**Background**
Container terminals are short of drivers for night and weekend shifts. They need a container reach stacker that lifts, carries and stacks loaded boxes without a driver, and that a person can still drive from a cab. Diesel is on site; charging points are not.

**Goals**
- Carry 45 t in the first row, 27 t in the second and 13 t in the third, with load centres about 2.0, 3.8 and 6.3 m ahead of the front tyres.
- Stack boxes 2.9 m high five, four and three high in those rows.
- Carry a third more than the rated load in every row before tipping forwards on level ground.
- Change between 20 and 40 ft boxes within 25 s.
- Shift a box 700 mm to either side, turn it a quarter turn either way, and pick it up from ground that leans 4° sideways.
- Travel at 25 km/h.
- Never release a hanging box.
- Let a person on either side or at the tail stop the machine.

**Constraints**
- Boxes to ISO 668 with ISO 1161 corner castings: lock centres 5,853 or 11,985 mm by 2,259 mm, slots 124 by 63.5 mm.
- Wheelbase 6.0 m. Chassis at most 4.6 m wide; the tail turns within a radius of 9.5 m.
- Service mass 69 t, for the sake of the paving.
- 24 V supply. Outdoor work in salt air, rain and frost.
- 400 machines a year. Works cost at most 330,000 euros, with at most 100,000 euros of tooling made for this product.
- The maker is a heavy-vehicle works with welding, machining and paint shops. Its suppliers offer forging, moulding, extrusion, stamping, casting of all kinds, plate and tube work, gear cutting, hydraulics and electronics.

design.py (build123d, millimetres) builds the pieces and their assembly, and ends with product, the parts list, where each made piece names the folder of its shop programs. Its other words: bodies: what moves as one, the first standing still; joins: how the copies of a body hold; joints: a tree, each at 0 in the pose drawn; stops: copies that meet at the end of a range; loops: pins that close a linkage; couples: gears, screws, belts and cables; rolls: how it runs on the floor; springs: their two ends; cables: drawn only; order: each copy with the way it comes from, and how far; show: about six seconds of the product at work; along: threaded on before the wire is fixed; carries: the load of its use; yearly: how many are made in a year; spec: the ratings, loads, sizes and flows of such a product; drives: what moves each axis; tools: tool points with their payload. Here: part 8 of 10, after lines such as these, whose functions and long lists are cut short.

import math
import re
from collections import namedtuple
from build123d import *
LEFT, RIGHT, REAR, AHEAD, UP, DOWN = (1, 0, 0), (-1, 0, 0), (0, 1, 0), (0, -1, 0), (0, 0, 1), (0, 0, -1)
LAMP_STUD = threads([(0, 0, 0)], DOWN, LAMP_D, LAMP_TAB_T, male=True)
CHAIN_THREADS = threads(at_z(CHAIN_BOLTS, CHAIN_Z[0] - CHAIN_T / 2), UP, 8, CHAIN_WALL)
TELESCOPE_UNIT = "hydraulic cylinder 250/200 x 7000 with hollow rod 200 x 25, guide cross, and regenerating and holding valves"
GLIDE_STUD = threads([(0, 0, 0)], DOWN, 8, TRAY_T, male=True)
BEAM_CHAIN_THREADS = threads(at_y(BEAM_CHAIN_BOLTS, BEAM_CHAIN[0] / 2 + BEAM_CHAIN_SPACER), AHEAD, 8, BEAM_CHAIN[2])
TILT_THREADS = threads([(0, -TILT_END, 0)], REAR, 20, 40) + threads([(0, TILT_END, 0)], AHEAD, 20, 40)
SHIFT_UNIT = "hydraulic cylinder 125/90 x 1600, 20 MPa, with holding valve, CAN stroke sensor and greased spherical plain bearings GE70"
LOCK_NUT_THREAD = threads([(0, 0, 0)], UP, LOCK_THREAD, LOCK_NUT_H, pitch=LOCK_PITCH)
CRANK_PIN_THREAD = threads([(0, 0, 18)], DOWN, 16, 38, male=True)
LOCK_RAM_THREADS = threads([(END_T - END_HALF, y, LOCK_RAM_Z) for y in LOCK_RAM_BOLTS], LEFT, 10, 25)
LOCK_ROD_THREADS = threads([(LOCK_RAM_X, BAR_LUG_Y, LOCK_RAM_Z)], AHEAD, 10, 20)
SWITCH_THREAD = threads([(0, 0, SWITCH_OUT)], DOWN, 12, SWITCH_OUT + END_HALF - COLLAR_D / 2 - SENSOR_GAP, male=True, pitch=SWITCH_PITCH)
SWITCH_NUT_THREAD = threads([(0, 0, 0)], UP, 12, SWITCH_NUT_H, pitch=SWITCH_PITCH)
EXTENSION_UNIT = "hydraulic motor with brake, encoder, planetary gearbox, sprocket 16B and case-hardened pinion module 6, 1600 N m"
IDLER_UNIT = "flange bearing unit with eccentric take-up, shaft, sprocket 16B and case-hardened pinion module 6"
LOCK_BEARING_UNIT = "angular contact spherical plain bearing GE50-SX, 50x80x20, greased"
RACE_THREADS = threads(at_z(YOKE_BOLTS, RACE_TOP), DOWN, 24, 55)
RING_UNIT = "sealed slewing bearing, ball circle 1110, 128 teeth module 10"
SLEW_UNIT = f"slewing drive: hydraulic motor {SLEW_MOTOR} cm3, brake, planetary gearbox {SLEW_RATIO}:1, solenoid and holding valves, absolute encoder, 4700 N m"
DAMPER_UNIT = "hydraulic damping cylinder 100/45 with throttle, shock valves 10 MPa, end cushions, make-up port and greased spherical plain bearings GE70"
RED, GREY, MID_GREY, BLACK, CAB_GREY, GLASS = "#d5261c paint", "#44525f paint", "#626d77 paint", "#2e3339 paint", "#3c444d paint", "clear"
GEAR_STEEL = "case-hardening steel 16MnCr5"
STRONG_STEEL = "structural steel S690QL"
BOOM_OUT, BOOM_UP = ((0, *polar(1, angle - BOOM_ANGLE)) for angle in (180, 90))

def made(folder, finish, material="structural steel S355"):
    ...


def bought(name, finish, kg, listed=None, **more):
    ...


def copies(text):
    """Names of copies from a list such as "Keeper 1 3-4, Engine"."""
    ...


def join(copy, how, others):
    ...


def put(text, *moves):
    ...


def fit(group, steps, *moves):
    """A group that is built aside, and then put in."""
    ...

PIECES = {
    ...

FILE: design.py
    "Boom pad": made("boom_pad", "natural plastic", "PA6"),
    "Side shim": made("side_shim", "zinc steel"),
    "Telescope barrel": bought(TELESCOPE_UNIT, GREY, 1030),
    "Telescope rod": bought(TELESCOPE_UNIT, "chrome", 910),
    "Signal lamp": bought("LED signal lamp 24 V 3 W", "orange plastic", 0.3, LAMP_STUD),
    "Drag chain": bought("drag chain 130 x 80 R 250 with end brackets", "black plastic", 60, CHAIN_THREADS),
    "Chain bolt": {"bought": "ISO4017 M8x12"},
    "Inclinometer": bought("inclinometer 24 V, CAN", "black plastic", 0.4),
    "Beacon": bought("LED beacon on a stem 24 V 10 W", "orange plastic", 0.8, LAMP_STUD),
    "Lift barrel": bought("hydraulic cylinder 250/160 x 2794 with lock and regenerating valves, pressure sensors and spherical plain bearings", GREY, 545),
    "Lift rod": bought("hydraulic cylinder 250/160 x 2794 with lock and regenerating valves, pressure sensors and spherical plain bearings", "chrome", 535),
    "Main bottom": made("main_bottom", MID_GREY, STRONG_STEEL),
    "Guide strip": made("guide_strip", MID_GREY),
    "Guide block": made("guide_block", "zinc steel"),
    "Guide bolt": {"bought": "ISO4017 M16x45"},
    "Middle web": made("middle_web", MID_GREY, STRONG_STEEL),
    "Chain rail": made("chain_rail", MID_GREY),
    "Shelf leg": made("shelf_leg", MID_GREY),
    "Motor shelf": made("motor_shelf", MID_GREY),
    "Main front web": made("main_front_web", MID_GREY, STRONG_STEEL),
    "Main rear web": made("main_rear_web", MID_GREY, STRONG_STEEL),
    "Main top": made("main_top", MID_GREY, STRONG_STEEL),
    "Beam doubler": made("beam_doubler", MID_GREY),
    "Mouth diaphragm": made("mouth_diaphragm", MID_GREY, STRONG_STEEL),
    "Web doubler": made("web_doubler", MID_GREY, STRONG_STEEL),
    "Main collar": made("main_collar", MID_GREY, STRONG_STEEL),
    "Shift post": made("shift_post", MID_GREY),
    "Post gusset": made("post_gusset", MID_GREY),
    "Mouth sill": made("mouth_sill", MID_GREY, STRONG_STEEL),
    "Extension stop": made("extension_stop", "zinc steel"),
    "Hatch": made("hatch", MID_GREY),
    "Carrier top": made("carrier_top", GREY),
    "Ring seat": made("ring_seat", GREY),
    "Tilt stop": made("tilt_stop", GREY),
    "Carrier front wall": made("carrier_front_wall", MID_GREY),
    "Carrier rear wall": made("carrier_rear_wall", MID_GREY),
    "Carrier rib": made("carrier_rib", GREY),
    "Carrier brow": made("carrier_brow", GREY),
    "Middle rib": made("middle_rib", GREY),
    "Tilt seat": made("tilt_seat", MID_GREY),
    "Tilt boss": made("tilt_boss", MID_GREY),
    "Tilt bush": bought("self-lubricating bronze bush with graphite plugs 80 x 90 x 50", "bronze", 0.5),
    "Slide pad": made("slide_pad", "natural plastic", "PA6"),
    "Pad cover": made("pad_cover", "#d9d2b8 paint"),
    "Carrier grommet": bought("rubber grommet for a hole of 125 in plate of 20", "black rubber", 0.2),
    "Cradle side": made("cradle_side", GREY),
    "Cradle bridge": made("cradle_bridge", GREY),
    "Bridge doubler": made("bridge_doubler", GREY),
    "Bridge rib": made("bridge_rib", GREY),
    "Shift lug": made("shift_lug", GREY),
    "Cradle post": made("cradle_post", GREY),
    "Cradle pad": made("cradle_pad", "natural plastic", "PA6"),
    "Cradle bolt": {"bought": "ISO4017 M10x55"},
    "Roof bolt": {"bought": "ISO4017 M10x45"},
    "Tilt shaft": bought("two-axis load-measuring shaft 80 x 922, 700 kN, 24 V, CAN", "stainless steel", 36, TILT_THREADS),
    "Tilt rail": made("tilt_rail", MID_GREY),
    "Shaft washer": made("shaft_washer", "zinc steel"),
    "Tilt bolt": {"bought": "ISO4017 M20x65"},
    "Shift barrel": bought(SHIFT_UNIT, GREY, 85),
    "Shift rod": bought(SHIFT_UNIT, "chrome", 145),
    "Spreader valve": bought("valve bank for side shift (16 MPa, relief 20), extension (16 MPa) and locks (4 MPa), coils 24 V 1 A", "#2b2e33 paint", 24),
    "Extension flange": made("extension_flange", MID_GREY),
    "Extension web": made("extension_web", MID_GREY),
    "Extension rack": made("extension_rack", "steel", "alloy steel 42CrMo4"),
    "Stop dog": made("stop_dog", GREY),
    "Beam chain": bought("drag chain 100 x 60 R 150 with end brackets", "black plastic", 9, BEAM_CHAIN_THREADS),
    "Chain trough": made("chain_trough", MID_GREY),
    "Trough glide": bought("nylon glide 40 x 15 with M8 stud", "natural plastic", 0.03, GLIDE_STUD),
    "Inner end plate": made("inner_end_plate", GREY),
    "End web": made("end_web", GREY),
    "End shelf": made("end_shelf", GREY),
    "Lock guide": made("lock_guide", GREY),
    "Guide nose": made("guide_nose", "blackened steel", "alloy steel 42CrMo4"),
    "Nose ring": made("nose_ring", "black rubber", "foam"),
    "Lock seat": bought(LOCK_BEARING_UNIT, "blackened steel", 0.22),
    "Lock ball": bought(LOCK_BEARING_UNIT, "blackened steel", 0.2),
    "End beam floor": made("end_beam_floor", GREY),
    "Gable flange": made("gable_flange", GREY),
    "Outer end plate": made("outer_end_plate", "#56687a paint"),
    "Gable cap": made("gable_cap", "#56687a paint"),
    "Corner facing": made("corner_facing", "#56687a paint"),
    "End rib": made("end_rib", "#56687a paint"),
    "Lifting eye": made("lashing_lug", GREY),
    "Beam pad": made("beam_pad", "natural plastic", "PA6"),
    "Beam shim": made("beam_shim", "zinc steel"),
    "Slide shim": made("slide_shim", "zinc steel"),
    "Edge pad": made("edge_pad", "natural plastic", "PA6"),
    "Edge shim": made("edge_shim", "zinc steel"),
    "Edge screw": {"bought": "ISO4762 M8x35"},
    "Tail pad bolt": {"bought": "ISO4017 M10x65"},
    "Slide bolt": {"bought": "ISO4017 M10x35"},
    "Landing spring": made("landing_spring", "stainless steel", "stainless spring steel 1.4310"),
    "Landing pin": made("landing_pin", "zinc steel", "alloy steel 42CrMo4"),
    "Landing collar": made("landing_collar", "zinc steel"),
    "Collar bolt": {"bought": "ISO4017 M8x40"},
    "Twistlock": made("twistlock", "zinc steel", "alloy steel 42CrMo4"),
    "Lock crank": made("lock_crank", "zinc steel"),
    "Lock washer": made("lock_washer", "zinc steel", "alloy steel 42CrMo4"),
    "Lock nut": bought("prevailing-torque nut DIN 985 M42x3 class 10", "zinc steel", 0.65, LOCK_NUT_THREAD),
    "Bar sleeve": made("bar_sleeve", "zinc steel", "alloy steel 42CrMo4"),
    "Lock bar": made("lock_bar", GREY),
    "Bar lug": made("bar_lug", GREY),
    "Crank pin": bought("hexagon flange bolt EN 1665 M16x100 class 10.9", "blackened steel", 0.21, CRANK_PIN_THREAD),
    "Lock barrel": bought("hydraulic cylinder 40/22 x 78 with holding valve and stroke sensor, CAN", "zinc steel", 5, LOCK_RAM_THREADS),
    "Lock rod": bought("hydraulic cylinder 40/22 x 78 with holding valve and stroke sensor, CAN", "chrome", 1, LOCK_ROD_THREADS),
    "Lock bolt": {"bought": "ISO4017 M10x30"},
    "Landing switch": bought("flush inductive switch M12x1, range 4 mm, 24 V", "steel", 0.08, SWITCH_THREAD),
    "Switch nut": bought("lock nut M12x1 for inductive switches", "steel", 0.004, SWITCH_NUT_THREAD),
    "Corner cover": made("corner_cover", "#77828c paint"),
    "Camera": bought("3D camera 24 V 12 W for corner castings", "black plastic", 0.8),
    "Sill bolt": {"bought": "ISO4017 M10x90"},
    "Extension motor": bought(EXTENSION_UNIT, "#5d6670 paint", 48),
    "Drive sprocket": bought(EXTENSION_UNIT, "steel", 13, material=GEAR_STEEL),
    "Idler housing": bought(IDLER_UNIT, "#5d6670 paint", 22),
    "Idler sprocket": bought(IDLER_UNIT, "steel", 15, material=GEAR_STEEL),
    "Extension chain": bought("roller chain 16B-1 with connecting link", "blackened steel", 30),
    "Motor guard": made("motor_guard", MID_GREY),
    "Outer race": bought(RING_UNIT, "blackened steel", 235),
    "Inner race": bought(RING_UNIT, "blackened steel", 240, RACE_THREADS),
    "Ring bolt": {"bought": "ISO4017 M20x140"},
    "Yoke plate": made("yoke_plate", GREY),
    "Yoke seat": made("yoke_seat", GREY),
    "Yoke lug": made("yoke_lug", GREY),
    "Yoke horn": made("yoke_horn", GREY),
    "Yoke bolt": {"bought": "ISO4017 M24x110"},
    "Slew drive": bought(SLEW_UNIT, "#5d6670 paint", 82.5),
    "Slew rotor": bought(SLEW_UNIT, "steel", 2.5, material=GEAR_STEEL),
    "Slew pinion": bought(SLEW_UNIT, "steel", 22, material=GEAR_STEEL),
    "Damper barrel": bought(DAMPER_UNIT, GREY, 36),
    "Damper rod": bought(DAMPER_UNIT, "chrome", 21),
}

BODIES = {
    "frame": [],
    "front left wheel": copies("Drive hub 1, Front tyre 1-2, Front rim 1-2, Front wheel bolt 1-18"),
    "front right wheel": copies("Drive hub 2, Front tyre 3-4, Front rim 3-4, Front wheel bolt 19-36"),
    "propeller shaft": copies("Axle pinion, Propeller shaft, Shaft bolt 1-16, Output flange"),
    "steer axle": copies("Steer beam plate 1-2, Steer beam web 1-2, Kingpin boss 1-4, Dark pin lug 1-4, Kingpin cone 1-4, Kingpin 1-2, Retainer 1-2, "
        "Retainer bolt 1-2, Steering barrel, Steering bolt 1-8, Main pin 1-2, Grease nipple 1-2, Keeper 1-2, Keeper bolt 1-4, Kingpin shim 1-4"),
    "left knuckle": copies("Knuckle sleeve 1, Steering arm 1, Knuckle cheek 1-2, Knuckle flange 1, Spindle 1, Kingpin cup 1-2, Hub cone 1, Hub retainer 1, "
        "Wedge washer 1-4, Hub bolt 1-4, Link bush 1, Abutment ring 1, Inner hub cone 1, Hub shim 1, Grease nipple 17"),
    "right knuckle": copies("Knuckle sleeve 2, Steering arm 2, Knuckle cheek 3-4, Knuckle flange 2, Spindle 2, Kingpin cup 3-4, Hub cone 2, Hub retainer 2, "
        "Wedge washer 5-8, Hub bolt 5-8, Link bush 2, Abutment ring 2, Inner hub cone 2, Hub shim 2, Grease nipple 18"),
    "steering rod": copies("Steering rod"),
    "left link": copies("Steering link 1-2, Link pin 1-2, End washer 1-2, Washer bolt 1-2, Grease nipple 13-14"),
    "right link": copies("Steering link 3-4, Link pin 3-4, End washer 3-4, Washer bolt 3-4, Grease nipple 15-16"),
    "rear left wheel": copies("Hub barrel 1, Hub flange 1, Inner hub cup 1, Hub cup 1, Hub cap 1, Cap bolt 1-4, Rear tyre 1, Rear rim 1, Rear wheel bolt 1-18"),
    "rear right wheel": copies("Hub barrel 2, Hub flange 2, Inner hub cup 2, Hub cup 2, Hub cap 2, Cap bolt 5-8, Rear tyre 2, Rear rim 2, Rear wheel bolt 19-36"),
    "cab": copies("Cab floor, Cab hanger 1-2, Cab ram lug 1, Stub pin 1, Cab pillar 1-4, Front pillar 1-2, Cab rail tube 1-4, Cab cowl, Cowl panel, Cab back, "
        "Cab roof, Cab header, Lamp tab 1, Door hinge 1-4, Door stop 1-4, Slide block 1-4, Pad bolt 1-8, Seat, Steering column, Console, "
        "Foot bolt 25-36, Node housing 3, Bonded seal 5-6, Node bolt 5-6, Node board 3, Board screw 9-12, Cable gland 5-6, Node gasket 3, "
        "Node lid 3, Lid screw 17-24, Windscreen, Rear glass, Roof glass, Cab grommet 1, Roof grommet, Antenna 1-2, Work lamp 9, "
        "End washer 6, Washer bolt 6, Chain anchor 1-2, Switch tab 1-2, Door switch 1-2, Switch nut 5-6"),
    "left door": copies("Door 1, Door knuckle 1-2, Door lock 1, Door bolt 1-2, Door glass 1"),
    "right door": copies("Door 2, Door knuckle 3-4, Door lock 2, Door bolt 3-4, Door glass 2"),
    "left handle": copies("Door handle 1, Door latch 1, Latch washer 1, Door bolt 5"),
    "right handle": copies("Door handle 2, Door latch 2, Latch washer 2, Door bolt 6"),
    "cab barrel": copies("Cab barrel"),
    "cab rod": copies("Cab rod"),
    "outer boom": copies("Outer flange 1-2, Outer web 1-2, Boom tail plate, Dark pin lug 5-6, Mouth collar 1-2, Wing bottom 1-2, Wing front 1-2, "
        "Wing rear 1-2, Wing top 1-2, Wing lug 1-2, Wing cap 1-2, Wing outer lug 1-2, Horn doubler 1-2, Horn floor 1-2, Horn rear 1-2, "
        "Horn cover 1-2, Horn front 1-2, Pivot ear 1-2, Eye sleeve 1-2, Tray arm 1-3, Chain tray, Lamp bar, Pipe clamp 1-5, Eye bush 3-4, "
        "Draw-wire sensor, Telescope barrel, Boom pad 5-12, Pad bolt 17-32 45-56, Main pin 4 9-10, Grease nipple 4 9-10, Keeper 4 9-10, "
        "Keeper bolt 7-8 17-20, Corner pad 5-8, Pad insert 13-24, Pad shim 5-8, Drag chain, Chain bolt 1-2, Inclinometer 1-2, Work lamp 10-13, "
        "Beacon, Roof doubler, Wing cheek 1-4, Wing rib 1-4, Sensor bolt 13-16 25-26, Side shim 5-12"),
    "inner boom": copies("Inner flange 1-2, Inner web 1-2, Wire tab, Bulkhead, Dark pin lug 7-8, Nose cheek 1-2, Nose back, Nose leg 1-2, Nose face, Nose top, "
        "Nose diaphragm 1-2, Carrier grommet 2, "
        "Leg flange 1-2, Eye sleeve 3-4, Nose ear 1-2, Damper pin 1-2, Tube arm 1-2, Carrier tube, Pipe clamp 6, Eye bush 5-6, "
        "Corner pad 1-4, Pad insert 1-12, Pad shim 1-4, Boom pad 1-4, Pad bolt 9-16 33-44, Telescope rod, Main pin 3, Grease nipple 3, Keeper 3, "
        "Keeper bolt 5-6, Signal lamp 1-3, End washer 11-12, Washer bolt 11-12, Chain anchor 3-4, Side shim 1-4"),
    "left lift barrel": copies("Lift barrel 1"),
    "right lift barrel": copies("Lift barrel 2"),
    "left lift rod": copies("Lift rod 1"),
    "right lift rod": copies("Lift rod 2"),
    "main beam": copies("Main bottom, Guide strip 1-4, Middle web, Chain rail 1-2, Shelf leg, Motor shelf, Main front web, Main rear web, Main top, "
        "Main collar 1-3, Shift post 1-2, Post gusset 1-4, Mouth sill 1-4, Extension stop 1-4, Chain anchor 5-8, Hatch, Cover bolt 9-14, "
        "Mouth diaphragm 1-2, Web doubler 1-2, "
        "End washer 9-10, Washer bolt 9-10, Beam pad 5-8, Slide pad 11-12, Sill bolt 1-4, Roof bolt 1-4, Slide bolt 5-8, "
        "Extension motor, Foot bolt 41-58, Idler housing, Extension chain, Motor guard, Inclinometer 3, Sensor bolt 17-18, "
        "Beam doubler 1-2, Beam shim 5-8, Slide shim 11-12, Guide block 1-4, Guide bolt 1-12, Edge shim 5-8, Edge pad 5-8, Edge screw 9-16, "
        "Chain trough 1-2, Trough glide 1-2"),
    "carrier": copies("Carrier top, Ring seat, Tilt stop 1-2, Carrier front wall, Carrier rear wall, Carrier rib 1-4, Carrier brow 1-2, Middle rib, "
        "Lamp tab 2-5, Slide pad 1-8, Pad cover 1-8, Long slide bolt 1-16, Carrier grommet, Spreader valve, Foot bolt 37-40, "
        "Node housing 4, Bonded seal 7-8, Node bolt 7-8, Node board 4, Board screw 13-16, Cable gland 7-8, Node gasket 4, Node lid 4, "
        "Lid screw 25-32, Work lamp 14-17, Outer race, Ring bolt 1-48, Tilt seat 1-2, Tilt boss 1-2, Tilt bush 1-2, Inclinometer 4, Sensor bolt 19-20, "
        "Slide shim 1-8"),
    "cradle": copies("Cradle side 1-2, Cradle bridge 1-2, Bridge doubler 1-2, Bridge rib 1-4, Shift lug 1-2, Cradle post 1-2, Cradle pad 1-4, Cradle bolt 1-8, "
        "End washer 7-8, Washer bolt 7-8, Tilt boss 3-4, Tilt bush 3-4"),
    "tilt frame": copies("Tilt shaft 1-2, Tilt rail 1-2, Shaft washer 1-4, Tilt bolt 1-4"),
    "front shift barrel": copies("Shift barrel 1"),
    "rear shift barrel": copies("Shift barrel 2"),
    "front shift rod": copies("Shift rod 1"),
    "rear shift rod": copies("Shift rod 2"),
    "left beam": copies("Extension flange 1 3, Extension web 1-2, Extension rack 1, Inner end plate 1, Lock guide 1-2, End beam floor 1, Gable flange 1, "
        "Outer end plate 1, Lifting eye 1-2, Sensor tab 5, Beam pad 1-2, Slide pad 9, Tail pad bolt 1-4, Slide bolt 1-2, Cab grommet 2, "
        "Landing spring 1-2, Lock barrel 1, Lock bolt 1-2, Landing switch 1-2, Corner cover 1-2, Cap bolt 9-12, Camera 1, "
        "End web 1-2, End shelf 1, Guide nose 1-2, Nose ring 1-2, Lock seat 1-2, Beam chain 1, Cover bolt 15-16, Switch nut 1-2, Gable cap 1, Corner facing 1-2, End rib 1, "
        "Sensor bolt 21-22, Beam shim 1-2, Slide shim 9, Edge shim 1-2, Edge pad 1-2, Edge screw 1-4, Stop dog 1-2"),
    "right beam": copies("Extension flange 2 4, Extension web 3-4, Extension rack 2, Inner end plate 2, Lock guide 3-4, End beam floor 2, Gable flange 2, "
        "Outer end plate 2, Lifting eye 3-4, Sensor tab 6, Beam pad 3-4, Slide pad 10, Tail pad bolt 5-8, Slide bolt 3-4, "
        "Cab grommet 3, Landing spring 3-4, Lock barrel 2, Lock bolt 3-4, Landing switch 3-4, Corner cover 3-4, Cap bolt 13-16, Camera 2, "
        "End web 3-4, End shelf 2, Guide nose 3-4, Nose ring 3-4, Lock seat 3-4, Beam chain 2, Cover bolt 17-18, Switch nut 3-4, Gable cap 2, Corner facing 3-4, End rib 2, "
        "Sensor bolt 23-24, Beam shim 3-4, Slide shim 10, Edge shim 3-4, Edge pad 3-4, Edge screw 5-8, Stop dog 3-4"),
    "landing pin 1": copies("Landing pin 1, Landing collar 1, Collar bolt 1"),
    "landing pin 2": copies("Landing pin 2, Landing collar 2, Collar bolt 2"),
    "landing pin 3": copies("Landing pin 3, Landing collar 3, Collar bolt 3"),
    "landing pin 4": copies("Landing pin 4, Landing collar 4, Collar bolt 4"),
    "lock 1": copies("Twistlock 1, Lock crank 1, Lock washer 1, Lock nut 1, Bar sleeve 1, Crank pin 1, Lock ball 1"),
    "lock 2": copies("Twistlock 2, Lock crank 2, Lock washer 2, Lock nut 2, Bar sleeve 2, Crank pin 2, Lock ball 2"),
    "lock 3": copies("Twistlock 3, Lock crank 3, Lock washer 3, Lock nut 3, Bar sleeve 3, Crank pin 3, Lock ball 3"),
    "lock 4": copies("Twistlock 4, Lock crank 4, Lock washer 4, Lock nut 4, Bar sleeve 4, Crank pin 4, Lock ball 4"),
    "left lock bar": copies("Lock bar 1, Bar lug 1, Lock rod 1, Lock bolt 5"),
    "right lock bar": copies("Lock bar 2, Bar lug 2, Lock rod 2, Lock bolt 6"),
    "extension sprocket": copies("Drive sprocket"),
    "idler": copies("Idler sprocket"),
    "yoke": copies("Inner race, Yoke plate, Yoke seat, Yoke lug 1-4, Yoke horn 1-2, Damper pin 3-4, Yoke bolt 1-40, Slew drive 1-2, Valve bolt 5-16, "
        "Main pin 11-12, Grease nipple 11-12, Keeper 11-12, Keeper bolt 21-24, End washer 13-14, Washer bolt 13-14"),
    "left pinion": copies("Slew pinion 1"),
    "right pinion": copies("Slew pinion 2"),
    "left slew rotor": copies("Slew rotor 1"),
    "right slew rotor": copies("Slew rotor 2"),
    "left damper barrel": copies("Damper barrel 1"),
    "right damper barrel": copies("Damper barrel 2"),
    "left damper rod": copies("Damper rod 1"),
    "right damper rod": copies("Damper rod 2"),
}

JOINS = [
    *join("Eye bush-1", "press", "Hanger sleeve 1"),
    *join("Eye bush-2", "press", "Hanger sleeve 2"),
    *join("Kingpin cup-1", "press", "Knuckle sleeve 1"),
    *join("Kingpin cup-2", "press", "Knuckle sleeve 1"),
    *join("Kingpin cup-3", "press", "Knuckle sleeve 2"),
    *join("Kingpin cup-4", "press", "Knuckle sleeve 2"),
    *join("Inner hub cup-1", "press", "Hub barrel 1"),
    *join("Inner hub cup-2", "press", "Hub barrel 2"),
    *join("Hub cup-1", "press", "Hub barrel 1"),
    *join("Hub cup-2", "press", "Hub barrel 2"),
    *join("Inner hub cone-1", "press", "Spindle 1"),
    *join("Inner hub cone-2", "press", "Spindle 2"),
    *join("Link bush-1", "press", "Steering arm 1"),
    *join("Link bush-2", "press", "Steering arm 2"),
    *join("Filler cap-1", "press", "Filler neck 1"),
    *join("Oil breather-1", "press", "Filler neck 2"),
    *join("Fan boot-1", "clamp", "Engine, Cooler"),
    *[[f"Pad insert-{k + 1}", f"Corner pad-{k // 3 + 1}", "press"] for k in range(24)],
    *[[f"Tilt bush-{k}", f"Tilt boss-{k}", "press"] for k in (1, 2, 3, 4)],
    *[[f"{piece}-{k}", f"{seat_of}-{k}", "press"] for k in (1, 2, 3, 4)
        for piece, seat_of in (("Lock seat", "Lock guide"), ("Nose ring", "Lock guide"), ("Guide nose", "Nose ring"))],
    *join("Door hinge-1", "weld", "Cab pillar 2"),
    *join("Door hinge-2", "weld", "Cab pillar 2"),
    *join("Door hinge-3", "weld", "Cab pillar 4"),
    *join("Door hinge-4", "weld", "Cab pillar 4"),
    *join("Door knuckle-1", "weld", "Door 1"),
    *join("Door knuckle-2", "weld", "Door 1"),
    *join("Door knuckle-3", "weld", "Door 2"),
    *join("Door knuckle-4", "weld", "Door 2"),
    *join("Door stop-1", "weld", "Cab pillar 2"),
    *join("Door stop-2", "weld", "Cab pillar 2"),
    *join("Door stop-3", "weld", "Cab pillar 4"),
    *join("Door stop-4", "weld", "Cab pillar 4"),
    *join("Windscreen-1", "glue", "Cab cowl, Cab header"),
    *join("Door glass-1", "glue", "Door 1"),
    *join("Door glass-2", "glue", "Door 2"),
    *join("Rear glass-1", "glue", "Cab back"),
    *join("Roof glass-1", "glue", "Cab roof"),
    *join("Fender-1", "glue", "Fender mat 1-2"),
    *join("Fender-2", "glue", "Fender mat 3-4"),
    *[[f"Reflector-{k + 1}", carrier, "glue"]
        for k, carrier in enumerate(copies("Fender skirt 1, Tank shell, Left top weight, Fender skirt 2, Oil tank shell, Right top weight"))],
    *join("Eye bush-3", "press", "Eye sleeve 1"),
    *join("Eye bush-4", "press", "Eye sleeve 2"),
    *join("Eye bush-5", "press", "Eye sleeve 3"),
    *join("Eye bush-6", "press", "Eye sleeve 4"),
    *join("Front plate-1", "weld", "Axle seat 1-2"),
    *join("Inner side plate-1", "weld", "Axle seat 1, Front plate"),
    *join("Inner side plate-2", "weld", "Axle seat 2, Front plate"),
    *join("Cross plate-1", "weld", "Inner side plate 1-2"),
    *join("Rear cross plate-1", "weld", "Inner side plate 1-2"),
    *join("Rear deck-1", "weld", "Inner side plate 1-2"),
    *join("Tower tie-1", "weld", "Inner side plate 1-2"),
    *join("Top flange-1", "weld", "Front plate, Inner side plate 1"),
    *join("Top flange-2", "weld", "Front plate, Inner side plate 2"),
    *join("Belly flange-1", "weld", "Inner side plate 1"),
    *join("Belly flange-2", "weld", "Inner side plate 2"),
    *join("Arch flange-1", "weld", "Inner side plate 1, Belly flange 1, Rear deck"),
    *join("Arch flange-2", "weld", "Inner side plate 2, Belly flange 2, Rear deck"),
    *join("Tower front flange-1", "weld", "Inner side plate 1, Top flange 1"),
    *join("Tower front flange-2", "weld", "Inner side plate 2, Top flange 2"),
    *join("Tower rear flange-1", "weld", "Inner side plate 1"),
    *join("Tower rear flange-2", "weld", "Inner side plate 2"),
    *join("Tail flange-1", "weld", "Inner side plate 1"),
    *join("Tail flange-2", "weld", "Inner side plate 2"),
    *join("Diaphragm-1", "weld", "Inner side plate 1, Top flange 1, Belly flange 1"),
    *join("Diaphragm-2", "weld", "Inner side plate 2, Top flange 2, Belly flange 2"),
    *join("Rear diaphragm-1", "weld", "Inner side plate 1, Top flange 1, Belly flange 1"),
    *join("Rear diaphragm-2", "weld", "Inner side plate 2, Top flange 2, Belly flange 2"),
    *join("Shelf backer-1", "weld", "Inner side plate 1, Diaphragm 1, Rear diaphragm 1"),
    *join("Shelf backer-2", "weld", "Inner side plate 2, Diaphragm 2, Rear diaphragm 2"),
    *join("Outer side plate-1", "weld", "Axle seat 1, Front plate, Rear deck, Top flange 1, Belly flange 1, Arch flange 1, Tower front flange 1, Tower rear flange 1, "
          "Tail flange 1, Diaphragm 1, Rear diaphragm 1, Shelf backer 1"),
    *join("Outer side plate-2", "weld", "Axle seat 2, Front plate, Rear deck, Top flange 2, Belly flange 2, Arch flange 2, Tower front flange 2, Tower rear flange 2, "
          "Tail flange 2, Diaphragm 2, Rear diaphragm 2, Shelf backer 2"),
    *join("Pin boss-1", "weld", "Outer side plate 1"),
    *join("Pin boss-2", "weld", "Inner side plate 1"),
    *join("Pin boss-3", "weld", "Outer side plate 2"),
    *join("Pin boss-4", "weld", "Inner side plate 2"),
    *join("Tail plate-1", "weld", "Inner side plate 1-2, Rear deck, Tail flange 1-2, Outer side plate 1-2"),
    *join("Axle hanger-1", "weld", "Rear deck"),
    *join("Axle hanger-2", "weld", "Rear deck"),
    *join("Hanger sleeve-1", "weld", "Axle hanger 1"),
    *join("Hanger sleeve-2", "weld", "Axle hanger 2"),
    *join("Lift shelf-1", "weld", "Outer side plate 1"),
    *join("Lift shelf-2", "weld", "Outer side plate 2"),
    *join("Lift gusset-1", "weld", "Outer side plate 1, Lift shelf 1"),
    *join("Lift gusset-2", "weld", "Outer side plate 1, Lift shelf 1"),
    *join("Lift gusset-3", "weld", "Outer side plate 2, Lift shelf 2"),
    *join("Lift gusset-4", "weld", "Outer side plate 2, Lift shelf 2"),
    *join("Lift floor-1", "weld", "Outer side plate 1, Lift gusset 1-2"),
    *join("Lift floor-2", "weld", "Outer side plate 2, Lift gusset 3-4"),
    *join("Pin lug-1", "weld", "Lift shelf 1"),
    *join("Pin lug-2", "weld", "Lift shelf 1"),
    *join("Pin lug-3", "weld", "Lift shelf 2"),
    *join("Pin lug-4", "weld", "Lift shelf 2"),
    *join("Mount bracket-1", "weld", "Inner side plate 1"),
    *join("Mount bracket-2", "weld", "Inner side plate 1"),
    *join("Mount bracket-3", "weld", "Inner side plate 2"),
    *join("Mount bracket-4", "weld", "Inner side plate 2"),
    *join("Cooler bearer-1", "weld", "Inner side plate 1-2"),
    *join("Front deck-1", "weld", "Front plate, Inner side plate 1-2"),
    *join("Lashing lug-1", "weld", "Front plate"),
    *join("Lashing lug-2", "weld", "Front plate"),
    *join("Weight bracket-1", "weld", "Outer side plate 1"),
    *join("Weight bracket-2", "weld", "Outer side plate 2"),
    *join("Weight seat-1", "weld", "Outer side plate 1, Weight bracket 1"),
    *join("Weight seat-2", "weld", "Outer side plate 2, Weight bracket 2"),
    *join("Weight horn-1", "weld", "Tail plate"),
    *join("Weight horn-2", "weld", "Tail plate"),
    *join("Fender rib-1", "weld", "Outer side plate 1"),
    *join("Fender rib-2", "weld", "Outer side plate 1"),
    *join("Fender rib-3", "weld", "Outer side plate 2"),
    *join("Fender rib-4", "weld", "Outer side plate 2"),
    *join("Fender-1", "weld", "Outer side plate 1, Fender rib 1-2"),
    *join("Fender-2", "weld", "Outer side plate 2, Fender rib 3-4"),
    *join("Fender skirt-1", "weld", "Fender rib 1-2, Fender 1"),
    *join("Fender skirt-2", "weld", "Fender rib 3-4, Fender 2"),
    *join("Lamp bracket-1", "weld", "Fender 1"),
    *join("Lamp bracket-2", "weld", "Fender 2"),
    *join("Sensor tab-1", "weld", "Fender 1"),
    *join("Sensor tab-2", "weld", "Fender 2"),
    *join("Sensor tab-3", "weld", "Weight seat 1"),
    *join("Sensor tab-4", "weld", "Weight seat 2"),
    *join("Stair cheek-1", "weld", "Outer side plate 1"),
    *join("Stair cheek-2", "weld", "Outer side plate 1"),
    *join("Stair back-1", "weld", "Outer side plate 1, Stair cheek 1-2"),
    *join("Tread-1", "weld", "Stair cheek 1-2"),
    *join("Tread-2", "weld", "Stair cheek 1-2"),
    *join("Tread-3", "weld", "Stair cheek 1-2"),
    *join("Tread-4", "weld", "Stair cheek 1-2"),
    *join("Tread-5", "weld", "Outer side plate 1"),
    *join("Step bracket-1", "weld", "Outer side plate 1, Tread 5"),
    *join("Step bracket-2", "weld", "Outer side plate 1, Tread 5"),
    *join("Platform arm-1", "weld", "Outer side plate 1"),
    *join("Platform arm-2", "weld", "Outer side plate 1"),
    *join("Platform-1", "weld", "Platform arm 1-2"),
    *join("Platform skirt-1", "weld", "Platform arm 1-2, Platform"),
    *join("Rail foot-1", "weld", "Platform"),
    *join("Rail foot-2", "weld", "Platform"),
    *join("Handrail-1", "weld", "Rail foot 1-2"),
    *join("Knee rail-1", "weld", "Handrail"),
    *join("Grab rail-1", "weld", "Stair cheek 2"),
    *join("Rail cap-1", "weld", "Grab rail"),
    *join("Locker floor-1", "weld", "Outer side plate 1"),
    *join("Locker floor-2", "weld", "Outer side plate 2"),
    *join("Locker ledge-1", "weld", "Outer side plate 1"),
    *join("Locker ledge-2", "weld", "Outer side plate 2"),
    *join("Cab rail-1", "weld", "Top flange 1, Tower front flange 1"),
    *join("Cab rail-2", "weld", "Top flange 2, Tower front flange 2"),
    *join("Steer beam web-1", "weld", "Steer beam plate 1"),
    *join("Steer beam web-2", "weld", "Steer beam plate 1"),
    *join("Steer beam plate-2", "weld", "Steer beam web 1-2"),
    *join("Kingpin boss-1", "weld", "Steer beam plate 2"),
    *join("Kingpin boss-2", "weld", "Steer beam plate 1"),
    *join("Kingpin boss-3", "weld", "Steer beam plate 1"),
    *join("Kingpin boss-4", "weld", "Steer beam plate 2"),
    *join("Dark pin lug-1", "weld", "Steer beam plate 2"),
    *join("Dark pin lug-2", "weld", "Steer beam plate 2"),
    *join("Dark pin lug-3", "weld", "Steer beam plate 2"),
    *join("Dark pin lug-4", "weld", "Steer beam plate 2"),
    *join("Steering arm-1", "weld", "Knuckle sleeve 1"),
    *join("Knuckle cheek-1", "weld", "Knuckle sleeve 1"),
    *join("Knuckle cheek-2", "weld", "Knuckle sleeve 1"),
    *join("Knuckle flange-1", "weld", "Knuckle cheek 1-2"),
    *join("Spindle-1", "weld", "Knuckle flange 1"),
    *join("Steering arm-2", "weld", "Knuckle sleeve 2"),
    *join("Knuckle cheek-3", "weld", "Knuckle sleeve 2"),
    *join("Knuckle cheek-4", "weld", "Knuckle sleeve 2"),
    *join("Knuckle flange-2", "weld", "Knuckle cheek 3-4"),
    *join("Spindle-2", "weld", "Knuckle flange 2"),
    *join("Hub flange-1", "weld", "Hub barrel 1"),
    *join("Hub flange-2", "weld", "Hub barrel 2"),
    *join("Tank shell-1", "weld", "Tank back 1"),
    *join("Tank end-1", "weld", "Tank back 1, Tank shell"),
    *join("Tank end-2", "weld", "Tank back 1, Tank shell"),
    *join("Tank pad-1", "weld", "Tank shell"),
    *join("Tank pad-2", "weld", "Tank shell"),
    *join("Filler neck-1", "weld", "Tank shell"),
    *join("Fuel nozzle-1", "weld", "Tank back 1"),
    *join("Tank baffle-1", "weld", "Tank back 1, Tank shell"),
    *join("Fuel pickup-1", "weld", "Fuel nozzle"),
    *join("Drain boss-1", "weld", "Tank shell"),
    *join("Manhole ring-1", "weld", "Tank shell"),
    *join("Oil tank shell-1", "weld", "Tank back 2"),
    *join("Tank end-3", "weld", "Tank back 2, Oil tank shell"),
    *join("Tank end-4", "weld", "Tank back 2, Oil tank shell"),
    *join("Tank pad-3", "weld", "Oil tank shell"),
    *join("Filter pad-1", "weld", "Oil tank shell"),
    *join("Filler neck-2", "weld", "Oil tank shell"),
    *join("Filler neck-3", "weld", "Tank back 2"),
    *join("Tank baffle-2", "weld", "Tank back 2, Oil tank shell"),
    *join("Oil pickup-1", "weld", "Filler neck 3"),
    *join("Drain boss-2", "weld", "Oil tank shell"),
    *join("Manhole ring-2", "weld", "Oil tank shell"),
    *join("Cab hanger-1", "weld", "Cab floor"),
    *join("Cab hanger-2", "weld", "Cab floor"),
    *join("Chain anchor-1", "weld", "Cab floor"),
    *join("Chain anchor-2", "weld", "Cab floor"),
    *join("Cab ram lug-1", "weld", "Cab floor"),
    *join("Stub pin-1", "weld", "Cab ram lug 1"),
    *join("Cab pillar-1", "weld", "Cab floor"),
    *join("Cab pillar-2", "weld", "Cab floor"),
    *join("Cab pillar-3", "weld", "Cab floor"),
    *join("Cab pillar-4", "weld", "Cab floor"),
    *join("Front pillar-1", "weld", "Cab floor"),
    *join("Front pillar-2", "weld", "Cab floor"),
    *join("Cab rail tube-1", "weld", "Cab floor, Cab pillar 1-2"),
    *join("Cab rail tube-2", "weld", "Cab pillar 1-2"),
    *join("Cab rail tube-3", "weld", "Cab floor, Cab pillar 3-4"),
    *join("Cab rail tube-4", "weld", "Cab pillar 3-4"),
    *join("Cab cowl-1", "weld", "Cab floor, Cowl panel"),
    *join("Cab back-1", "weld", "Cab floor, Cab pillar 2 4"),
    *join("Cab roof-1", "weld", "Cab pillar 1-4, Front pillar 1-2, Cab rail tube 2 4, Cab back"),
    *join("Cab header-1", "weld", "Cab roof"),
    *join("Lamp tab-1", "weld", "Cab roof"),
    *join("Switch tab-1", "weld", "Cab rail tube 2"),
    *join("Switch tab-2", "weld", "Cab rail tube 4"),
    *join("Cab ram lug-2", "weld", "Cab ram foot"),
    *join("Stub pin-2", "weld", "Cab ram lug 2"),
    *join("Outer web-1", "weld", "Outer flange 1"),
    *join("Outer web-2", "weld", "Outer flange 1"),
    *join("Boom tail plate-1", "weld", "Outer web 1-2"),
    *join("Dark pin lug-5", "weld", "Boom tail plate"),
    *join("Dark pin lug-6", "weld", "Boom tail plate"),
    *join("Outer flange-2", "weld", "Outer web 1-2"),
    *join("Mouth collar-1", "weld", "Outer flange 1-2, Outer web 1-2"),
    *join("Mouth collar-2", "weld", "Outer flange 1-2, Outer web 1-2"),
    *join("Roof doubler-1", "weld", "Outer flange 2"),
    *join("Wing bottom-1", "weld", "Outer web 1"),
    *join("Wing bottom-2", "weld", "Outer web 2"),
    *join("Wing front-1", "weld", "Outer web 1, Wing bottom 1"),
    *join("Wing front-2", "weld", "Outer web 2, Wing bottom 2"),
    *join("Wing rear-1", "weld", "Outer web 1, Wing bottom 1"),
    *join("Wing rear-2", "weld", "Outer web 2, Wing bottom 2"),
    *join("Wing top-1", "weld", "Outer web 1, Wing front 1, Wing rear 1"),
    *join("Wing top-2", "weld", "Outer web 2, Wing front 2, Wing rear 2"),
    *join("Wing lug-1", "weld", "Wing bottom 1, Wing front 1, Wing rear 1, Wing top 1"),
    *join("Wing lug-2", "weld", "Wing bottom 2, Wing front 2, Wing rear 2, Wing top 2"),
    *join("Wing cap-1", "weld", "Wing lug 1"),
    *join("Wing cap-2", "weld", "Wing lug 2"),
    *join("Wing outer lug-1", "weld", "Wing cap 1"),
    *join("Wing outer lug-2", "weld", "Wing cap 2"),
    *join("Wing cheek-1", "weld", "Wing lug 1, Wing cap 1, Wing outer lug 1"),
    *join("Wing cheek-2", "weld", "Wing lug 1, Wing cap 1, Wing outer lug 1"),
    *join("Wing cheek-3", "weld", "Wing lug 2, Wing cap 2, Wing outer lug 2"),
    *join("Wing cheek-4", "weld", "Wing lug 2, Wing cap 2, Wing outer lug 2"),
    *join("Wing rib-1", "weld", "Outer flange 2, Wing top 1, Wing cap 1"),
    *join("Wing rib-2", "weld", "Outer flange 2, Wing top 1, Wing cap 1"),
    *join("Wing rib-3", "weld", "Outer flange 2, Wing top 2, Wing cap 2"),
    *join("Wing rib-4", "weld", "Outer flange 2, Wing top 2, Wing cap 2"),
    *join("Horn doubler-1", "weld", "Outer flange 1-2, Outer web 1"),
    *join("Horn doubler-2", "weld", "Outer flange 1-2, Outer web 2"),
    *join("Horn floor-1", "weld", "Horn doubler 1"),
    *join("Horn floor-2", "weld", "Horn doubler 2"),
    *join("Horn rear-1", "weld", "Horn doubler 1"),
    *join("Horn rear-2", "weld", "Horn doubler 2"),
    *join("Horn cover-1", "weld", "Horn doubler 1, Horn floor 1"),
    *join("Horn cover-2", "weld", "Horn doubler 2, Horn floor 2"),
    *join("Horn front-1", "weld", "Horn doubler 1, Horn floor 1, Horn cover 1"),
    *join("Horn front-2", "weld", "Horn doubler 2, Horn floor 2, Horn cover 2"),
    *join("Pivot ear-1", "weld", "Horn floor 1"),
    *join("Pivot ear-2", "weld", "Horn floor 2"),
    *join("Eye sleeve-1", "weld", "Pivot ear 2"),
    *join("Eye sleeve-2", "weld", "Pivot ear 1"),
    *join("Tray arm-1", "weld", "Outer flange 1"),
    *join("Tray arm-2", "weld", "Outer flange 1"),
    *join("Tray arm-3", "weld", "Outer flange 1"),
    *join("Chain tray-1", "weld", "Tray arm 1-3"),
    *join("Lamp bar-1", "weld", "Outer flange 1"),
    *join("Pipe clamp-1", "weld", "Outer web 2"),
    *join("Pipe clamp-2", "weld", "Outer web 2"),
    *join("Pipe clamp-3", "weld", "Outer web 2"),
    *join("Pipe clamp-4", "weld", "Outer web 2"),
    *join("Pipe clamp-5", "weld", "Outer web 2"),
    *join("Inner web-1", "weld", "Inner flange 1"),
    *join("Inner web-2", "weld", "Inner flange 1"),
    *join("Wire tab-1", "weld", "Inner web 1"),
    *join("Bulkhead-1", "weld", "Inner flange 1, Inner web 1-2"),
    *join("Dark pin lug-7", "weld", "Bulkhead"),
    *join("Dark pin lug-8", "weld", "Bulkhead"),
    *join("Inner flange-2", "weld", "Inner web 1-2, Bulkhead"),
    *join("Nose cheek-1", "weld", "Inner flange 1-2, Inner web 1"),
    *join("Nose cheek-2", "weld", "Inner flange 1-2, Inner web 2"),
    *join("Nose back-1", "weld", "Inner flange 1, Nose cheek 1-2"),
    *join("Nose leg-1", "weld", "Nose back"),
    *join("Nose leg-2", "weld", "Nose back"),
    *join("Nose diaphragm-1", "weld", "Nose cheek 1-2, Nose back, Nose leg 1-2"),
    *join("Nose diaphragm-2", "weld", "Nose cheek 1-2, Nose back"),
    *join("Nose face-1", "weld", "Nose cheek 1-2, Nose leg 1-2, Nose diaphragm 1-2"),
    *join("Nose top-1", "weld", "Inner flange 2, Nose cheek 1-2"),
    *join("Leg flange-1", "weld", "Nose cheek 1, Nose leg 1"),
    *join("Leg flange-2", "weld", "Nose cheek 2, Nose leg 2"),
    *join("Eye sleeve-3", "weld", "Nose cheek 2, Nose leg 2"),
    *join("Eye sleeve-4", "weld", "Nose cheek 1, Nose leg 1"),
    *join("Nose ear-1", "weld", "Nose cheek 1"),
    *join("Nose ear-2", "weld", "Nose cheek 2"),
    *join("Damper pin-1", "weld", "Nose ear 2"),
    *join("Damper pin-2", "weld", "Nose ear 1"),
    *join("Tube arm-1", "weld", "Nose cheek 2"),
    *join("Tube arm-2", "weld", "Nose cheek 2"),
    *join("Carrier tube-1", "weld", "Tube arm 1-2"),
    *join("Chain anchor-3", "weld", "Carrier tube"),
    *join("Chain anchor-4", "weld", "Carrier tube"),
    *join("Pipe clamp-6", "weld", "Nose face"),
    *join("Pipe clamp-7", "weld", "Outer side plate 1"),
    *join("Pipe clamp-8", "weld", "Outer side plate 1"),
    *join("Guide strip-1", "weld", "Main bottom"),
    *join("Guide strip-2", "weld", "Main bottom"),
    *join("Middle web-1", "weld", "Main bottom"),
    *join("Chain rail-1", "weld", "Middle web"),
    *join("Chain rail-2", "weld", "Middle web"),
    *join("Shelf leg-1", "weld", "Main bottom"),
    *join("Chain anchor-5", "weld", "Main bottom"),
    *join("Chain anchor-6", "weld", "Main bottom"),
    *join("Chain anchor-7", "weld", "Main bottom"),
    *join("Chain anchor-8", "weld", "Main bottom"),
    *join("Chain trough-1", "weld", "Chain anchor 5-6"),
    *join("Chain trough-2", "weld", "Chain anchor 7-8"),
    *join("Motor shelf-1", "weld", "Shelf leg"),
    *join("Main front web-1", "weld", "Main bottom"),
    *join("Main rear web-1", "weld", "Main bottom"),
    *join("Web doubler-1", "weld", "Main rear web"),
    *join("Web doubler-2", "weld", "Main front web"),
    *join("Mouth diaphragm-1", "weld", "Main bottom, Middle web, Main front web"),
    *join("Mouth diaphragm-2", "weld", "Main bottom, Middle web, Main rear web"),
    *join("Main top-1", "weld", "Middle web, Main front web, Main rear web, Mouth diaphragm 1-2"),
    *join("Guide strip-3", "weld", "Main top"),
    *join("Guide strip-4", "weld", "Main top"),
    *join("Beam doubler-1", "weld", "Main top"),
    *join("Beam doubler-2", "weld", "Main top"),
    *join("Main collar-1", "weld", "Main bottom, Main front web, Main rear web, Main top"),
    *join("Main collar-2", "weld", "Main bottom, Main front web, Main rear web, Main top"),
    *join("Main collar-3", "weld", "Main bottom, Main front web, Main rear web, Main top"),
    *join("Shift post-1", "weld", "Main bottom, Main front web"),
    *join("Shift post-2", "weld", "Main bottom, Main rear web"),
    *join("Post gusset-1", "weld", "Main front web, Shift post 1"),
    *join("Post gusset-2", "weld", "Main front web, Shift post 1"),

    *join("Post gusset-3", "weld", "Main rear web, Shift post 2"),
    *join("Post gusset-4", "weld", "Main rear web, Shift post 2"),
    *join("Mouth sill-1", "weld", "Main bottom, Main collar 1"),
    *join("Mouth sill-2", "weld", "Main bottom, Main collar 2-3"),
    *join("Mouth sill-3", "weld", "Main bottom, Main collar 1"),
    *join("Mouth sill-4", "weld", "Main bottom, Main collar 2"),
    *join("Ring seat-1", "weld", "Carrier top"),
    *join("Tilt stop-1", "weld", "Carrier top, Carrier front wall"),
    *join("Tilt stop-2", "weld", "Carrier top, Carrier rear wall"),
    *join("Carrier front wall-1", "weld", "Carrier top"),
    *join("Carrier rear wall-1", "weld", "Carrier top"),
    *join("Carrier rib-1", "weld", "Carrier front wall"),
    *join("Carrier rib-2", "weld", "Carrier front wall"),
    *join("Carrier rib-3", "weld", "Carrier rear wall"),
    *join("Carrier rib-4", "weld", "Carrier rear wall"),
    *join("Carrier brow-1", "weld", "Carrier front wall"),
    *join("Carrier brow-2", "weld", "Carrier rear wall"),
    *join("Middle rib-1", "weld", "Carrier front wall, Carrier brow 1"),
    *join("Tilt seat-1", "weld", "Carrier front wall"),
    *join("Tilt seat-2", "weld", "Carrier rear wall"),
    *join("Tilt boss-1", "weld", "Carrier front wall"),
    *join("Tilt boss-2", "weld", "Carrier rear wall"),
    *join("Lamp tab-2", "weld", "Carrier top"),
    *join("Lamp tab-3", "weld", "Carrier top"),
    *join("Lamp tab-4", "weld", "Carrier top"),
    *join("Lamp tab-5", "weld", "Carrier top"),
    *join("Cradle bridge-1", "weld", "Cradle side 1-2"),
    *join("Cradle bridge-2", "weld", "Cradle side 1-2"),
    *join("Bridge doubler-1", "weld", "Cradle bridge 1"),
    *join("Bridge doubler-2", "weld", "Cradle bridge 2"),
    *join("Bridge rib-1", "weld", "Cradle side 1-2, Cradle bridge 1"),
    *join("Bridge rib-2", "weld", "Cradle side 1-2, Cradle bridge 1"),
    *join("Bridge rib-3", "weld", "Cradle side 1-2, Cradle bridge 2"),
    *join("Bridge rib-4", "weld", "Cradle side 1-2, Cradle bridge 2"),
    *join("Shift lug-1", "weld", "Cradle side 2, Cradle bridge 1"),
    *join("Shift lug-2", "weld", "Cradle side 1, Cradle bridge 2"),
    *join("Cradle post-1", "weld", "Shift lug 1"),
    *join("Cradle post-2", "weld", "Shift lug 2"),
    *join("Tilt boss-3", "weld", "Cradle side 2"),
    *join("Tilt boss-4", "weld", "Cradle side 1"),
    *join("Extension web-1", "weld", "Extension flange 1"),
    *join("Extension web-2", "weld", "Extension flange 1"),
    *join("Extension flange-3", "weld", "Extension web 1-2"),
    *join("Extension rack-1", "weld", "Extension web 2"),
    *join("Extension flange-1", "weld", "Stop dog 1-2"),
    *join("Inner end plate-1", "weld", "Extension flange 1 3, Extension web 1-2"),
    *join("Lock guide-1", "weld", "Inner end plate 1"),
    *join("Lock guide-2", "weld", "Inner end plate 1"),
    *join("End beam floor-1", "weld", "Inner end plate 1"),
    *join("Gable flange-1", "weld", "Inner end plate 1"),
    *join("Outer end plate-1", "weld", "Lock guide 1-2, End beam floor 1, Gable flange 1, Gable cap 1, Corner facing 1-2, End rib 1"),
    *join("End web-1", "weld", "Inner end plate 1, Outer end plate 1"),
    *join("End web-2", "weld", "Inner end plate 1, Outer end plate 1"),
    *join("End shelf-1", "weld", "Inner end plate 1, Outer end plate 1, End web 1-2"),
    *join("Lifting eye-1", "weld", "Inner end plate 1"),
    *join("Lifting eye-2", "weld", "Inner end plate 1"),
    *join("Sensor tab-5", "weld", "Inner end plate 1"),
    *join("Extension web-3", "weld", "Extension flange 2"),
    *join("Extension web-4", "weld", "Extension flange 2"),
    *join("Extension flange-4", "weld", "Extension web 3-4"),
    *join("Extension rack-2", "weld", "Extension web 4"),
    *join("Extension flange-2", "weld", "Stop dog 3-4"),
    *join("Inner end plate-2", "weld", "Extension flange 2 4, Extension web 3-4"),
    *join("Lock guide-3", "weld", "Inner end plate 2"),
    *join("Lock guide-4", "weld", "Inner end plate 2"),
    *join("End beam floor-2", "weld", "Inner end plate 2"),
    *join("Gable flange-2", "weld", "Inner end plate 2"),
    *join("Outer end plate-2", "weld", "Lock guide 3-4, End beam floor 2, Gable flange 2, Gable cap 2, Corner facing 3-4, End rib 2"),
    *join("End web-3", "weld", "Inner end plate 2, Outer end plate 2"),
    *join("End web-4", "weld", "Inner end plate 2, Outer end plate 2"),
    *join("End shelf-2", "weld", "Inner end plate 2, Outer end plate 2, End web 3-4"),
    *join("Lifting eye-3", "weld", "Inner end plate 2"),
    *join("Lifting eye-4", "weld", "Inner end plate 2"),
    *join("Sensor tab-6", "weld", "Inner end plate 2"),
    *join("Bar lug-1", "weld", "Lock bar 1"),
    *join("Bar lug-2", "weld", "Lock bar 2"),
    *join("Yoke seat-1", "weld", "Yoke plate"),
    *join("Yoke lug-1", "weld", "Yoke plate"),
    *join("Yoke lug-2", "weld", "Yoke plate"),
    *join("Yoke lug-3", "weld", "Yoke plate"),
    *join("Yoke lug-4", "weld", "Yoke plate"),
    *join("Yoke horn-1", "weld", "Yoke plate"),
    *join("Yoke horn-2", "weld", "Yoke plate"),
    *join("Damper pin-3", "weld", "Yoke horn 1"),
    *join("Damper pin-4", "weld", "Yoke horn 2"),
]

FRAME_WELDMENT_STEPS = [
    put("Axle seat 1"),
    put("Axle seat 2", (UP, 200)),
    put("Front plate", (UP, 200)),
    put("Inner side plate 1-2", (UP, 3600)),
    put("Cross plate", (UP, 3500)),
    put("Rear cross plate", (UP, 3600)),
    put("Rear deck", (LEFT, 1800)),
    put("Tower tie", (UP, 2300)),
    put("Top flange 1-2", (UP, 2400)),
    put("Belly flange 1", (LEFT, 500)),
    put("Belly flange 2", (RIGHT, 500)),
    put("Arch flange 1", (LEFT, 500)),
    put("Arch flange 2", (RIGHT, 500)),
    put("Tower front flange 1-2", (UP, 2300)),
    put("Tower rear flange 1-2", (UP, 1800)),
    put("Tail flange 1", (LEFT, 500)),
    put("Tail flange 2", (RIGHT, 500)),
    put("Diaphragm 1, Rear diaphragm 1", (LEFT, 500)),
    put("Diaphragm 2, Rear diaphragm 2", (RIGHT, 500)),
    put("Shelf backer 1", (LEFT, 500)),
    put("Shelf backer 2", (RIGHT, 500)),
    put("Outer side plate 1-2", (UP, 3600)),
    put("Pin boss 1", (LEFT, 300)),
    put("Pin boss 2-3", (RIGHT, 1600)),
    put("Pin boss 4", (RIGHT, 60), (UP, 400)),
    put("Tail plate", (UP, 3100)),
    put("Axle hanger 1-2", (LEFT, 1600)),
    put("Hanger sleeve 1-2", (REAR, 120), (LEFT, 1100)),
    put("Lift shelf 1-2", (UP, 3100)),
    put("Lift gusset 1-2", (LEFT, 500)),
    put("Lift gusset 3-4", (RIGHT, 500)),
    put("Lift floor 1", (LEFT, 500)),
    put("Lift floor 2", (RIGHT, 500)),
    put("Pin lug 1-4", (UP, 3000)),
    put("Mount bracket 1-4", (UP, 3200)),
    put("Cooler bearer", (DOWN, 400)),
    put("Front deck", (UP, 2400)),
    put("Lashing lug 1-2", (UP, 2500)),
    put("Weight bracket 1-2", (UP, 3600)),
    put("Weight seat 1-2", (UP, 2400)),
    put("Weight horn 1-2", (REAR, 300)),
    put("Fender rib 1-4", (UP, 2500)),
    put("Fender 1", (LEFT, 1400)),
    put("Fender 2", (RIGHT, 1400)),
    put("Fender skirt 1-2", (UP, 3800)),
    put("Lamp bracket 1-2", (UP, 2300)),
    put("Sensor tab 1-2", (AHEAD, 300)),
    put("Sensor tab 3-4", (UP, 2400)),
    put("Stair cheek 1-2", (UP, 3800)),
    put("Stair back", (UP, 3700)),
    put("Step bracket 1-2", (UP, 2700)),
    put("Tread 1-5", (UP, 3700)),
    put("Platform arm 1-2", (UP, 2600)),
    put("Platform", (UP, 2300)),
    put("Platform skirt", (UP, 2300)),
    put("Rail foot 1-2", (UP, 2200)),
    put("Handrail", (UP, 2200)),
    put("Knee rail", (LEFT, 700)),
    put("Grab rail", (UP, 3400)),
    put("Rail cap", (UP, 1600)),
    put("Pipe clamp 7-8", (LEFT, 1500)),
    put("Locker floor 1", (LEFT, 1400)),
    put("Locker floor 2", (UP, 3600)),
    put("Locker ledge 1", (LEFT, 1400)),
    put("Locker ledge 2", (UP, 2800)),
    put("Cab rail 1-2", (UP, 2300)),
]
POWER_PACK_STEPS = [
    put("Engine"),
    put("Transmission, Output flange", (UP, 1200)),
    put("Bell bolt 1-6", (AHEAD, 30), (UP, 500)),
    put("Bell bolt 7-8", (AHEAD, 30), (RIGHT, 500)),
    put("Bell bolt 9-12", (AHEAD, 30), (LEFT, 700)),
    put("Main pump 1-2", (UP, 500)),
    put("Pump bolt 1-8", (AHEAD, 600)),
]
STEER_BEAM_STEPS = [
    put("Steer beam plate 1"),
    put("Steer beam web 1-2", (UP, 500)),
    put("Steer beam plate 2", (UP, 100)),
    put("Kingpin boss 1", (UP, 200)),
    put("Kingpin boss 2-3", (DOWN, 200)),
    put("Kingpin boss 4", (UP, 200)),
    put("Dark pin lug 1-4", (UP, 500)),
]
LEFT_KNUCKLE_WELDMENT_STEPS = [
    put("Knuckle sleeve 1"),
    put("Steering arm 1", (UP, 300)),
    put("Knuckle cheek 1", (UP, 200)),
    put("Knuckle cheek 2", (DOWN, 200)),
    put("Knuckle flange 1", (UP, 500)),
    put("Spindle 1", (LEFT, 200)),
]
LEFT_KNUCKLE_UNIT_STEPS = [
    *fit("left knuckle weldment", LEFT_KNUCKLE_WELDMENT_STEPS),
    put("Kingpin cup 1, Kingpin cone 1", (UP, 100)),
    put("Kingpin cup 2, Kingpin cone 2", (DOWN, 100)),
    put("Link bush 1", (UP, 100)),
    put("Abutment ring 1", (LEFT, 400)),
    put("Inner hub cone 1", (LEFT, 400)),
    put("Grease nipple 17", (AHEAD, 100)),
]
RIGHT_KNUCKLE_WELDMENT_STEPS = [
    put("Knuckle sleeve 2"),
    put("Steering arm 2", (UP, 300)),
    put("Knuckle cheek 3", (DOWN, 200)),
    put("Knuckle cheek 4", (UP, 200)),
    put("Knuckle flange 2", (UP, 500)),
    put("Spindle 2", (RIGHT, 200)),
]
RIGHT_KNUCKLE_UNIT_STEPS = [
    *fit("right knuckle weldment", RIGHT_KNUCKLE_WELDMENT_STEPS),
    put("Kingpin cup 3, Kingpin cone 3", (DOWN, 100)),
    put("Kingpin cup 4, Kingpin cone 4", (UP, 100)),
    put("Link bush 2", (UP, 100)),
    put("Abutment ring 2", (RIGHT, 400)),
    put("Inner hub cone 2", (RIGHT, 400)),
    put("Grease nipple 18", (AHEAD, 100)),
]
LEFT_HUB_WELDMENT_STEPS = [
    put("Hub barrel 1"),
    put("Hub flange 1", (LEFT, 200)),
]
LEFT_HUB_STEPS = [
    *fit("left hub weldment", LEFT_HUB_WELDMENT_STEPS),
    put("Inner hub cup 1", (RIGHT, 100)),
    put("Hub cup 1", (LEFT, 100)),
]
RIGHT_HUB_WELDMENT_STEPS = [
    put("Hub barrel 2"),
    put("Hub flange 2", (RIGHT, 200)),
]
RIGHT_HUB_STEPS = [
    *fit("right hub weldment", RIGHT_HUB_WELDMENT_STEPS),
    put("Inner hub cup 2", (LEFT, 100)),
    put("Hub cup 2", (RIGHT, 100)),
]
STEER_AXLE_STEPS = [
    *fit("steer beam", STEER_BEAM_STEPS),
    *fit("left knuckle unit", LEFT_KNUCKLE_UNIT_STEPS, (LEFT, 400)),
    *fit("right knuckle unit", RIGHT_KNUCKLE_UNIT_STEPS, (RIGHT, 400)),
    put("Kingpin shim 1-4", (AHEAD, 600)),
    put("Kingpin 1-2", (UP, 1000)),
    put("Retainer 1", (LEFT, 800)),
    put("Retainer 2", (RIGHT, 800)),
    put("Retainer bolt 1-2", (DOWN, 200)),
    put("Steering barrel, Steering rod", (REAR, 400)),
    put("Steering bolt 1-8", (REAR, 400)),
    put("Steering link 1-4", (REAR, 300)),
    put("Link pin 1", (UP, 100), (REAR, 300)),
    put("Link pin 2", (UP, 800)),
    put("Link pin 3", (UP, 100), (REAR, 300)),
    put("Link pin 4", (UP, 800)),
    put("End washer 1-4", (REAR, 300)),
    put("Washer bolt 1", (DOWN, 50), (LEFT, 800)),
    put("Washer bolt 2 4", (DOWN, 400)),
    put("Washer bolt 3", (DOWN, 50), (RIGHT, 800)),
    put("Grease nipple 13-16", (UP, 30), (REAR, 300)),
    *fit("left hub", LEFT_HUB_STEPS, (LEFT, 400)),
    *fit("right hub", RIGHT_HUB_STEPS, (RIGHT, 400)),
    put("Hub cone 1", (LEFT, 100)),
    put("Hub cone 2", (RIGHT, 100)),
    put("Hub shim 1", (LEFT, 100)),
    put("Hub shim 2", (RIGHT, 100)),
    put("Hub retainer 1", (LEFT, 100)),
    put("Hub retainer 2", (RIGHT, 100)),
    put("Wedge washer 1-4", (LEFT, 100)),
    put("Wedge washer 5-8", (RIGHT, 100)),
    put("Hub bolt 1-4", (LEFT, 200)),
    put("Hub bolt 5-8", (RIGHT, 200)),
    put("Hub cap 1", (LEFT, 100)),
    put("Hub cap 2", (RIGHT, 100)),
    put("Cap bolt 1-4", (LEFT, 200)),
    put("Cap bolt 5-8", (RIGHT, 200)),
]
FUEL_TANK_WELDMENT_STEPS = [
    put("Tank back 1"),
    put("Fuel nozzle", (RIGHT, 100)),
    put("Fuel pickup", (LEFT, 100)),
    put("Tank shell", (LEFT, 1200)),
    put("Tank baffle 1", (REAR, 700)),
    put("Tank end 1", (REAR, 100)),
    put("Tank end 2", (AHEAD, 100)),
    put("Tank pad 1-2", (UP, 200)),
    put("Filler neck 1", (UP, 200)),
    put("Manhole ring 1", (UP, 200)),
    put("Drain boss 1", (DOWN, 100)),
]

FUEL_TANK_STEPS = [
    *fit("fuel tank weldment", FUEL_TANK_WELDMENT_STEPS),
    put("Drain plug 1", (DOWN, 100)),
    put("Cleaning cover 1", (UP, 1100)),
    put("Cap bolt 17-22", (UP, 200)),
]

OIL_TANK_WELDMENT_STEPS = [
    put("Tank back 2"),
    put("Filler neck 3", (LEFT, 100)),
    put("Oil pickup", (RIGHT, 100)),
    put("Oil tank shell", (RIGHT, 1200)),
    put("Tank baffle 2", (REAR, 700)),
    put("Tank end 3", (AHEAD, 100)),
    put("Tank end 4", (REAR, 100)),
    put("Tank pad 3", (UP, 200)),
    put("Filter pad", (UP, 200)),
    put("Filler neck 2", (UP, 200)),
    put("Manhole ring 2", (UP, 200)),
    put("Drain boss 2", (DOWN, 100)),
]

OIL_TANK_STEPS = [
    *fit("oil tank weldment", OIL_TANK_WELDMENT_STEPS),
    put("Drain plug 2", (DOWN, 100)),
    put("Cleaning cover 2", (UP, 1100)),
    put("Cap bolt 23-28", (UP, 200)),
]

LEFT_LOCKER_STEPS = [
    put("Locker cover 1"),
    put("Stop button 5", (LEFT, 100)),
    put("Button nut 1", (RIGHT, 1100)),
]

RIGHT_LOCKER_STEPS = [
    put("Locker cover 2"),
    put("Stop button 6", (RIGHT, 100)),
    put("Button nut 2", (LEFT, 1100)),
]

LEFT_WEIGHT_STEPS = [
    put("Left top weight"),
    put("Tail lamp 1", (UP, 500)),
    put("Tail lamp bolt 1-2", (UP, 600)),
]
RIGHT_WEIGHT_STEPS = [
    put("Right top weight"),
    put("Tail lamp 2", (UP, 500)),
    put("Tail lamp bolt 3-4", (UP, 600)),
]
CAB_FRAME_STEPS = [
    put("Cab floor"),
    put("Cab hanger 1", (LEFT, 200)),
    put("Cab hanger 2", (RIGHT, 200)),
    put("Chain anchor 1-2", (DOWN, 200)),
    put("Cab ram lug 1", (REAR, 400)),
    put("Stub pin 1", (RIGHT, 60), (REAR, 300)),
    put("Cab pillar 1-4", (UP, 1600)),
    put("Front pillar 1-2", (UP, 1600)),
    put("Cab rail tube 1-4", (UP, 1600)),
    put("Cab cowl", (UP, 1600)),
    put("Cowl panel", (AHEAD, 100)),
    put("Cab back", (UP, 1600)),
    put("Cab roof", (UP, 100)),
    put("Cab header", (AHEAD, 600)),
    put("Lamp tab 1", (UP, 100)),
    put("Switch tab 1", (LEFT, 200)),
    put("Switch tab 2", (RIGHT, 200)),
]
LEFT_DOOR_STEPS = [
    put("Door 1"),
    put("Door hinge 1, Door knuckle 1", (UP, 1400)),
    put("Door hinge 2, Door knuckle 2", (UP, 500)),
]
RIGHT_DOOR_STEPS = [
    put("Door 2"),
    put("Door hinge 3, Door knuckle 3", (UP, 1400)),
    put("Door hinge 4, Door knuckle 4", (UP, 500)),
]
CAB_STEPS = [
    *fit("cab frame", CAB_FRAME_STEPS),
    put("Door switch 1", (LEFT, 200)),
    put("Door switch 2", (RIGHT, 200)),
    put("Switch nut 5", (RIGHT, 60), (DOWN, 200), (LEFT, 300)),
    put("Switch nut 6", (LEFT, 60), (DOWN, 200), (RIGHT, 300)),
    *fit("left door", LEFT_DOOR_STEPS, (LEFT, 100)),
    *fit("right door", RIGHT_DOOR_STEPS, (RIGHT, 100)),
    put("Door stop 1-2", (LEFT, 200)),
    put("Door stop 3-4", (RIGHT, 200)),
    put("Door lock 1, Door handle 1", (LEFT, 200)),
    put("Door lock 2, Door handle 2", (RIGHT, 200)),
    put("Door bolt 1-2", (RIGHT, 120), (AHEAD, 700)),
    put("Door bolt 3-4", (LEFT, 120), (AHEAD, 700)),
    put("Door latch 1", (RIGHT, 20), (AHEAD, 800)),
    put("Door latch 2", (LEFT, 20), (AHEAD, 800)),
    put("Latch washer 1", (RIGHT, 10), (AHEAD, 700)),
    put("Latch washer 2", (LEFT, 10), (AHEAD, 700)),
    put("Door bolt 5", (RIGHT, 30), (AHEAD, 700)),
    put("Door bolt 6", (LEFT, 30), (AHEAD, 700)),
    put("Slide block 1-2", (LEFT, 200)),
    put("Slide block 3-4", (RIGHT, 200)),
    put("Pad bolt 1 3", (RIGHT, 60), (REAR, 1200)),
    put("Pad bolt 2", (RIGHT, 60), (AHEAD, 400)),
    put("Pad bolt 4", (RIGHT, 60), (DOWN, 200)),
    put("Pad bolt 5 7", (LEFT, 60), (REAR, 1200)),
    put("Pad bolt 6", (LEFT, 60), (AHEAD, 400)),
    put("Pad bolt 8", (LEFT, 60), (DOWN, 200)),
    put("Seat", (AHEAD, 360), (UP, 1800)),
    put("Steering column", (BOOM_UP, 1800)),
    put("Console", (LEFT, 85), (UP, 1800)),
    put("Foot bolt 25-36", (DOWN, 300)),
    put("Node housing 3", (UP, 60), (BOOM_OUT, 1500)),
    put("Bonded seal 5-6", (BOOM_UP, 1100)),
    put("Node bolt 5-6", (UP, 60), (BOOM_OUT, 1400)),
    put("Node board 3", (UP, 60), (BOOM_OUT, 1500)),
    put("Board screw 9 11", (UP, 20), (BOOM_OUT, 1500)),
    put("Board screw 10 12", (UP, 60), (BOOM_OUT, 1400)),
    put("Cable gland 5-6", (AHEAD, 30), (BOOM_UP, 1600)),
    put("Node gasket 3", (UP, 100)),
    put("Node lid 3", (UP, 100)),
    put("Lid screw 17-24", (UP, 30), (BOOM_OUT, 1500)),
    put("Windscreen", (AHEAD, 600)),
    put("Door glass 1", (LEFT, 200)),
    put("Door glass 2", (RIGHT, 200)),
    put("Rear glass", (LEFT, 1500)),
    put("Roof glass", (UP, 200)),
    put("Cab grommet 1", (UP, 100)),
    put("Roof grommet", (UP, 100)),
    put("Antenna 1-2", (UP, 200)),
    put("Work lamp 9", (AHEAD, 300)),
]
CAB_RAM_BRACKET_STEPS = [
    put("Cab ram foot"),
    put("Cab ram lug 2", (UP, 100)),
    put("Stub pin 2", (LEFT, 200)),
]
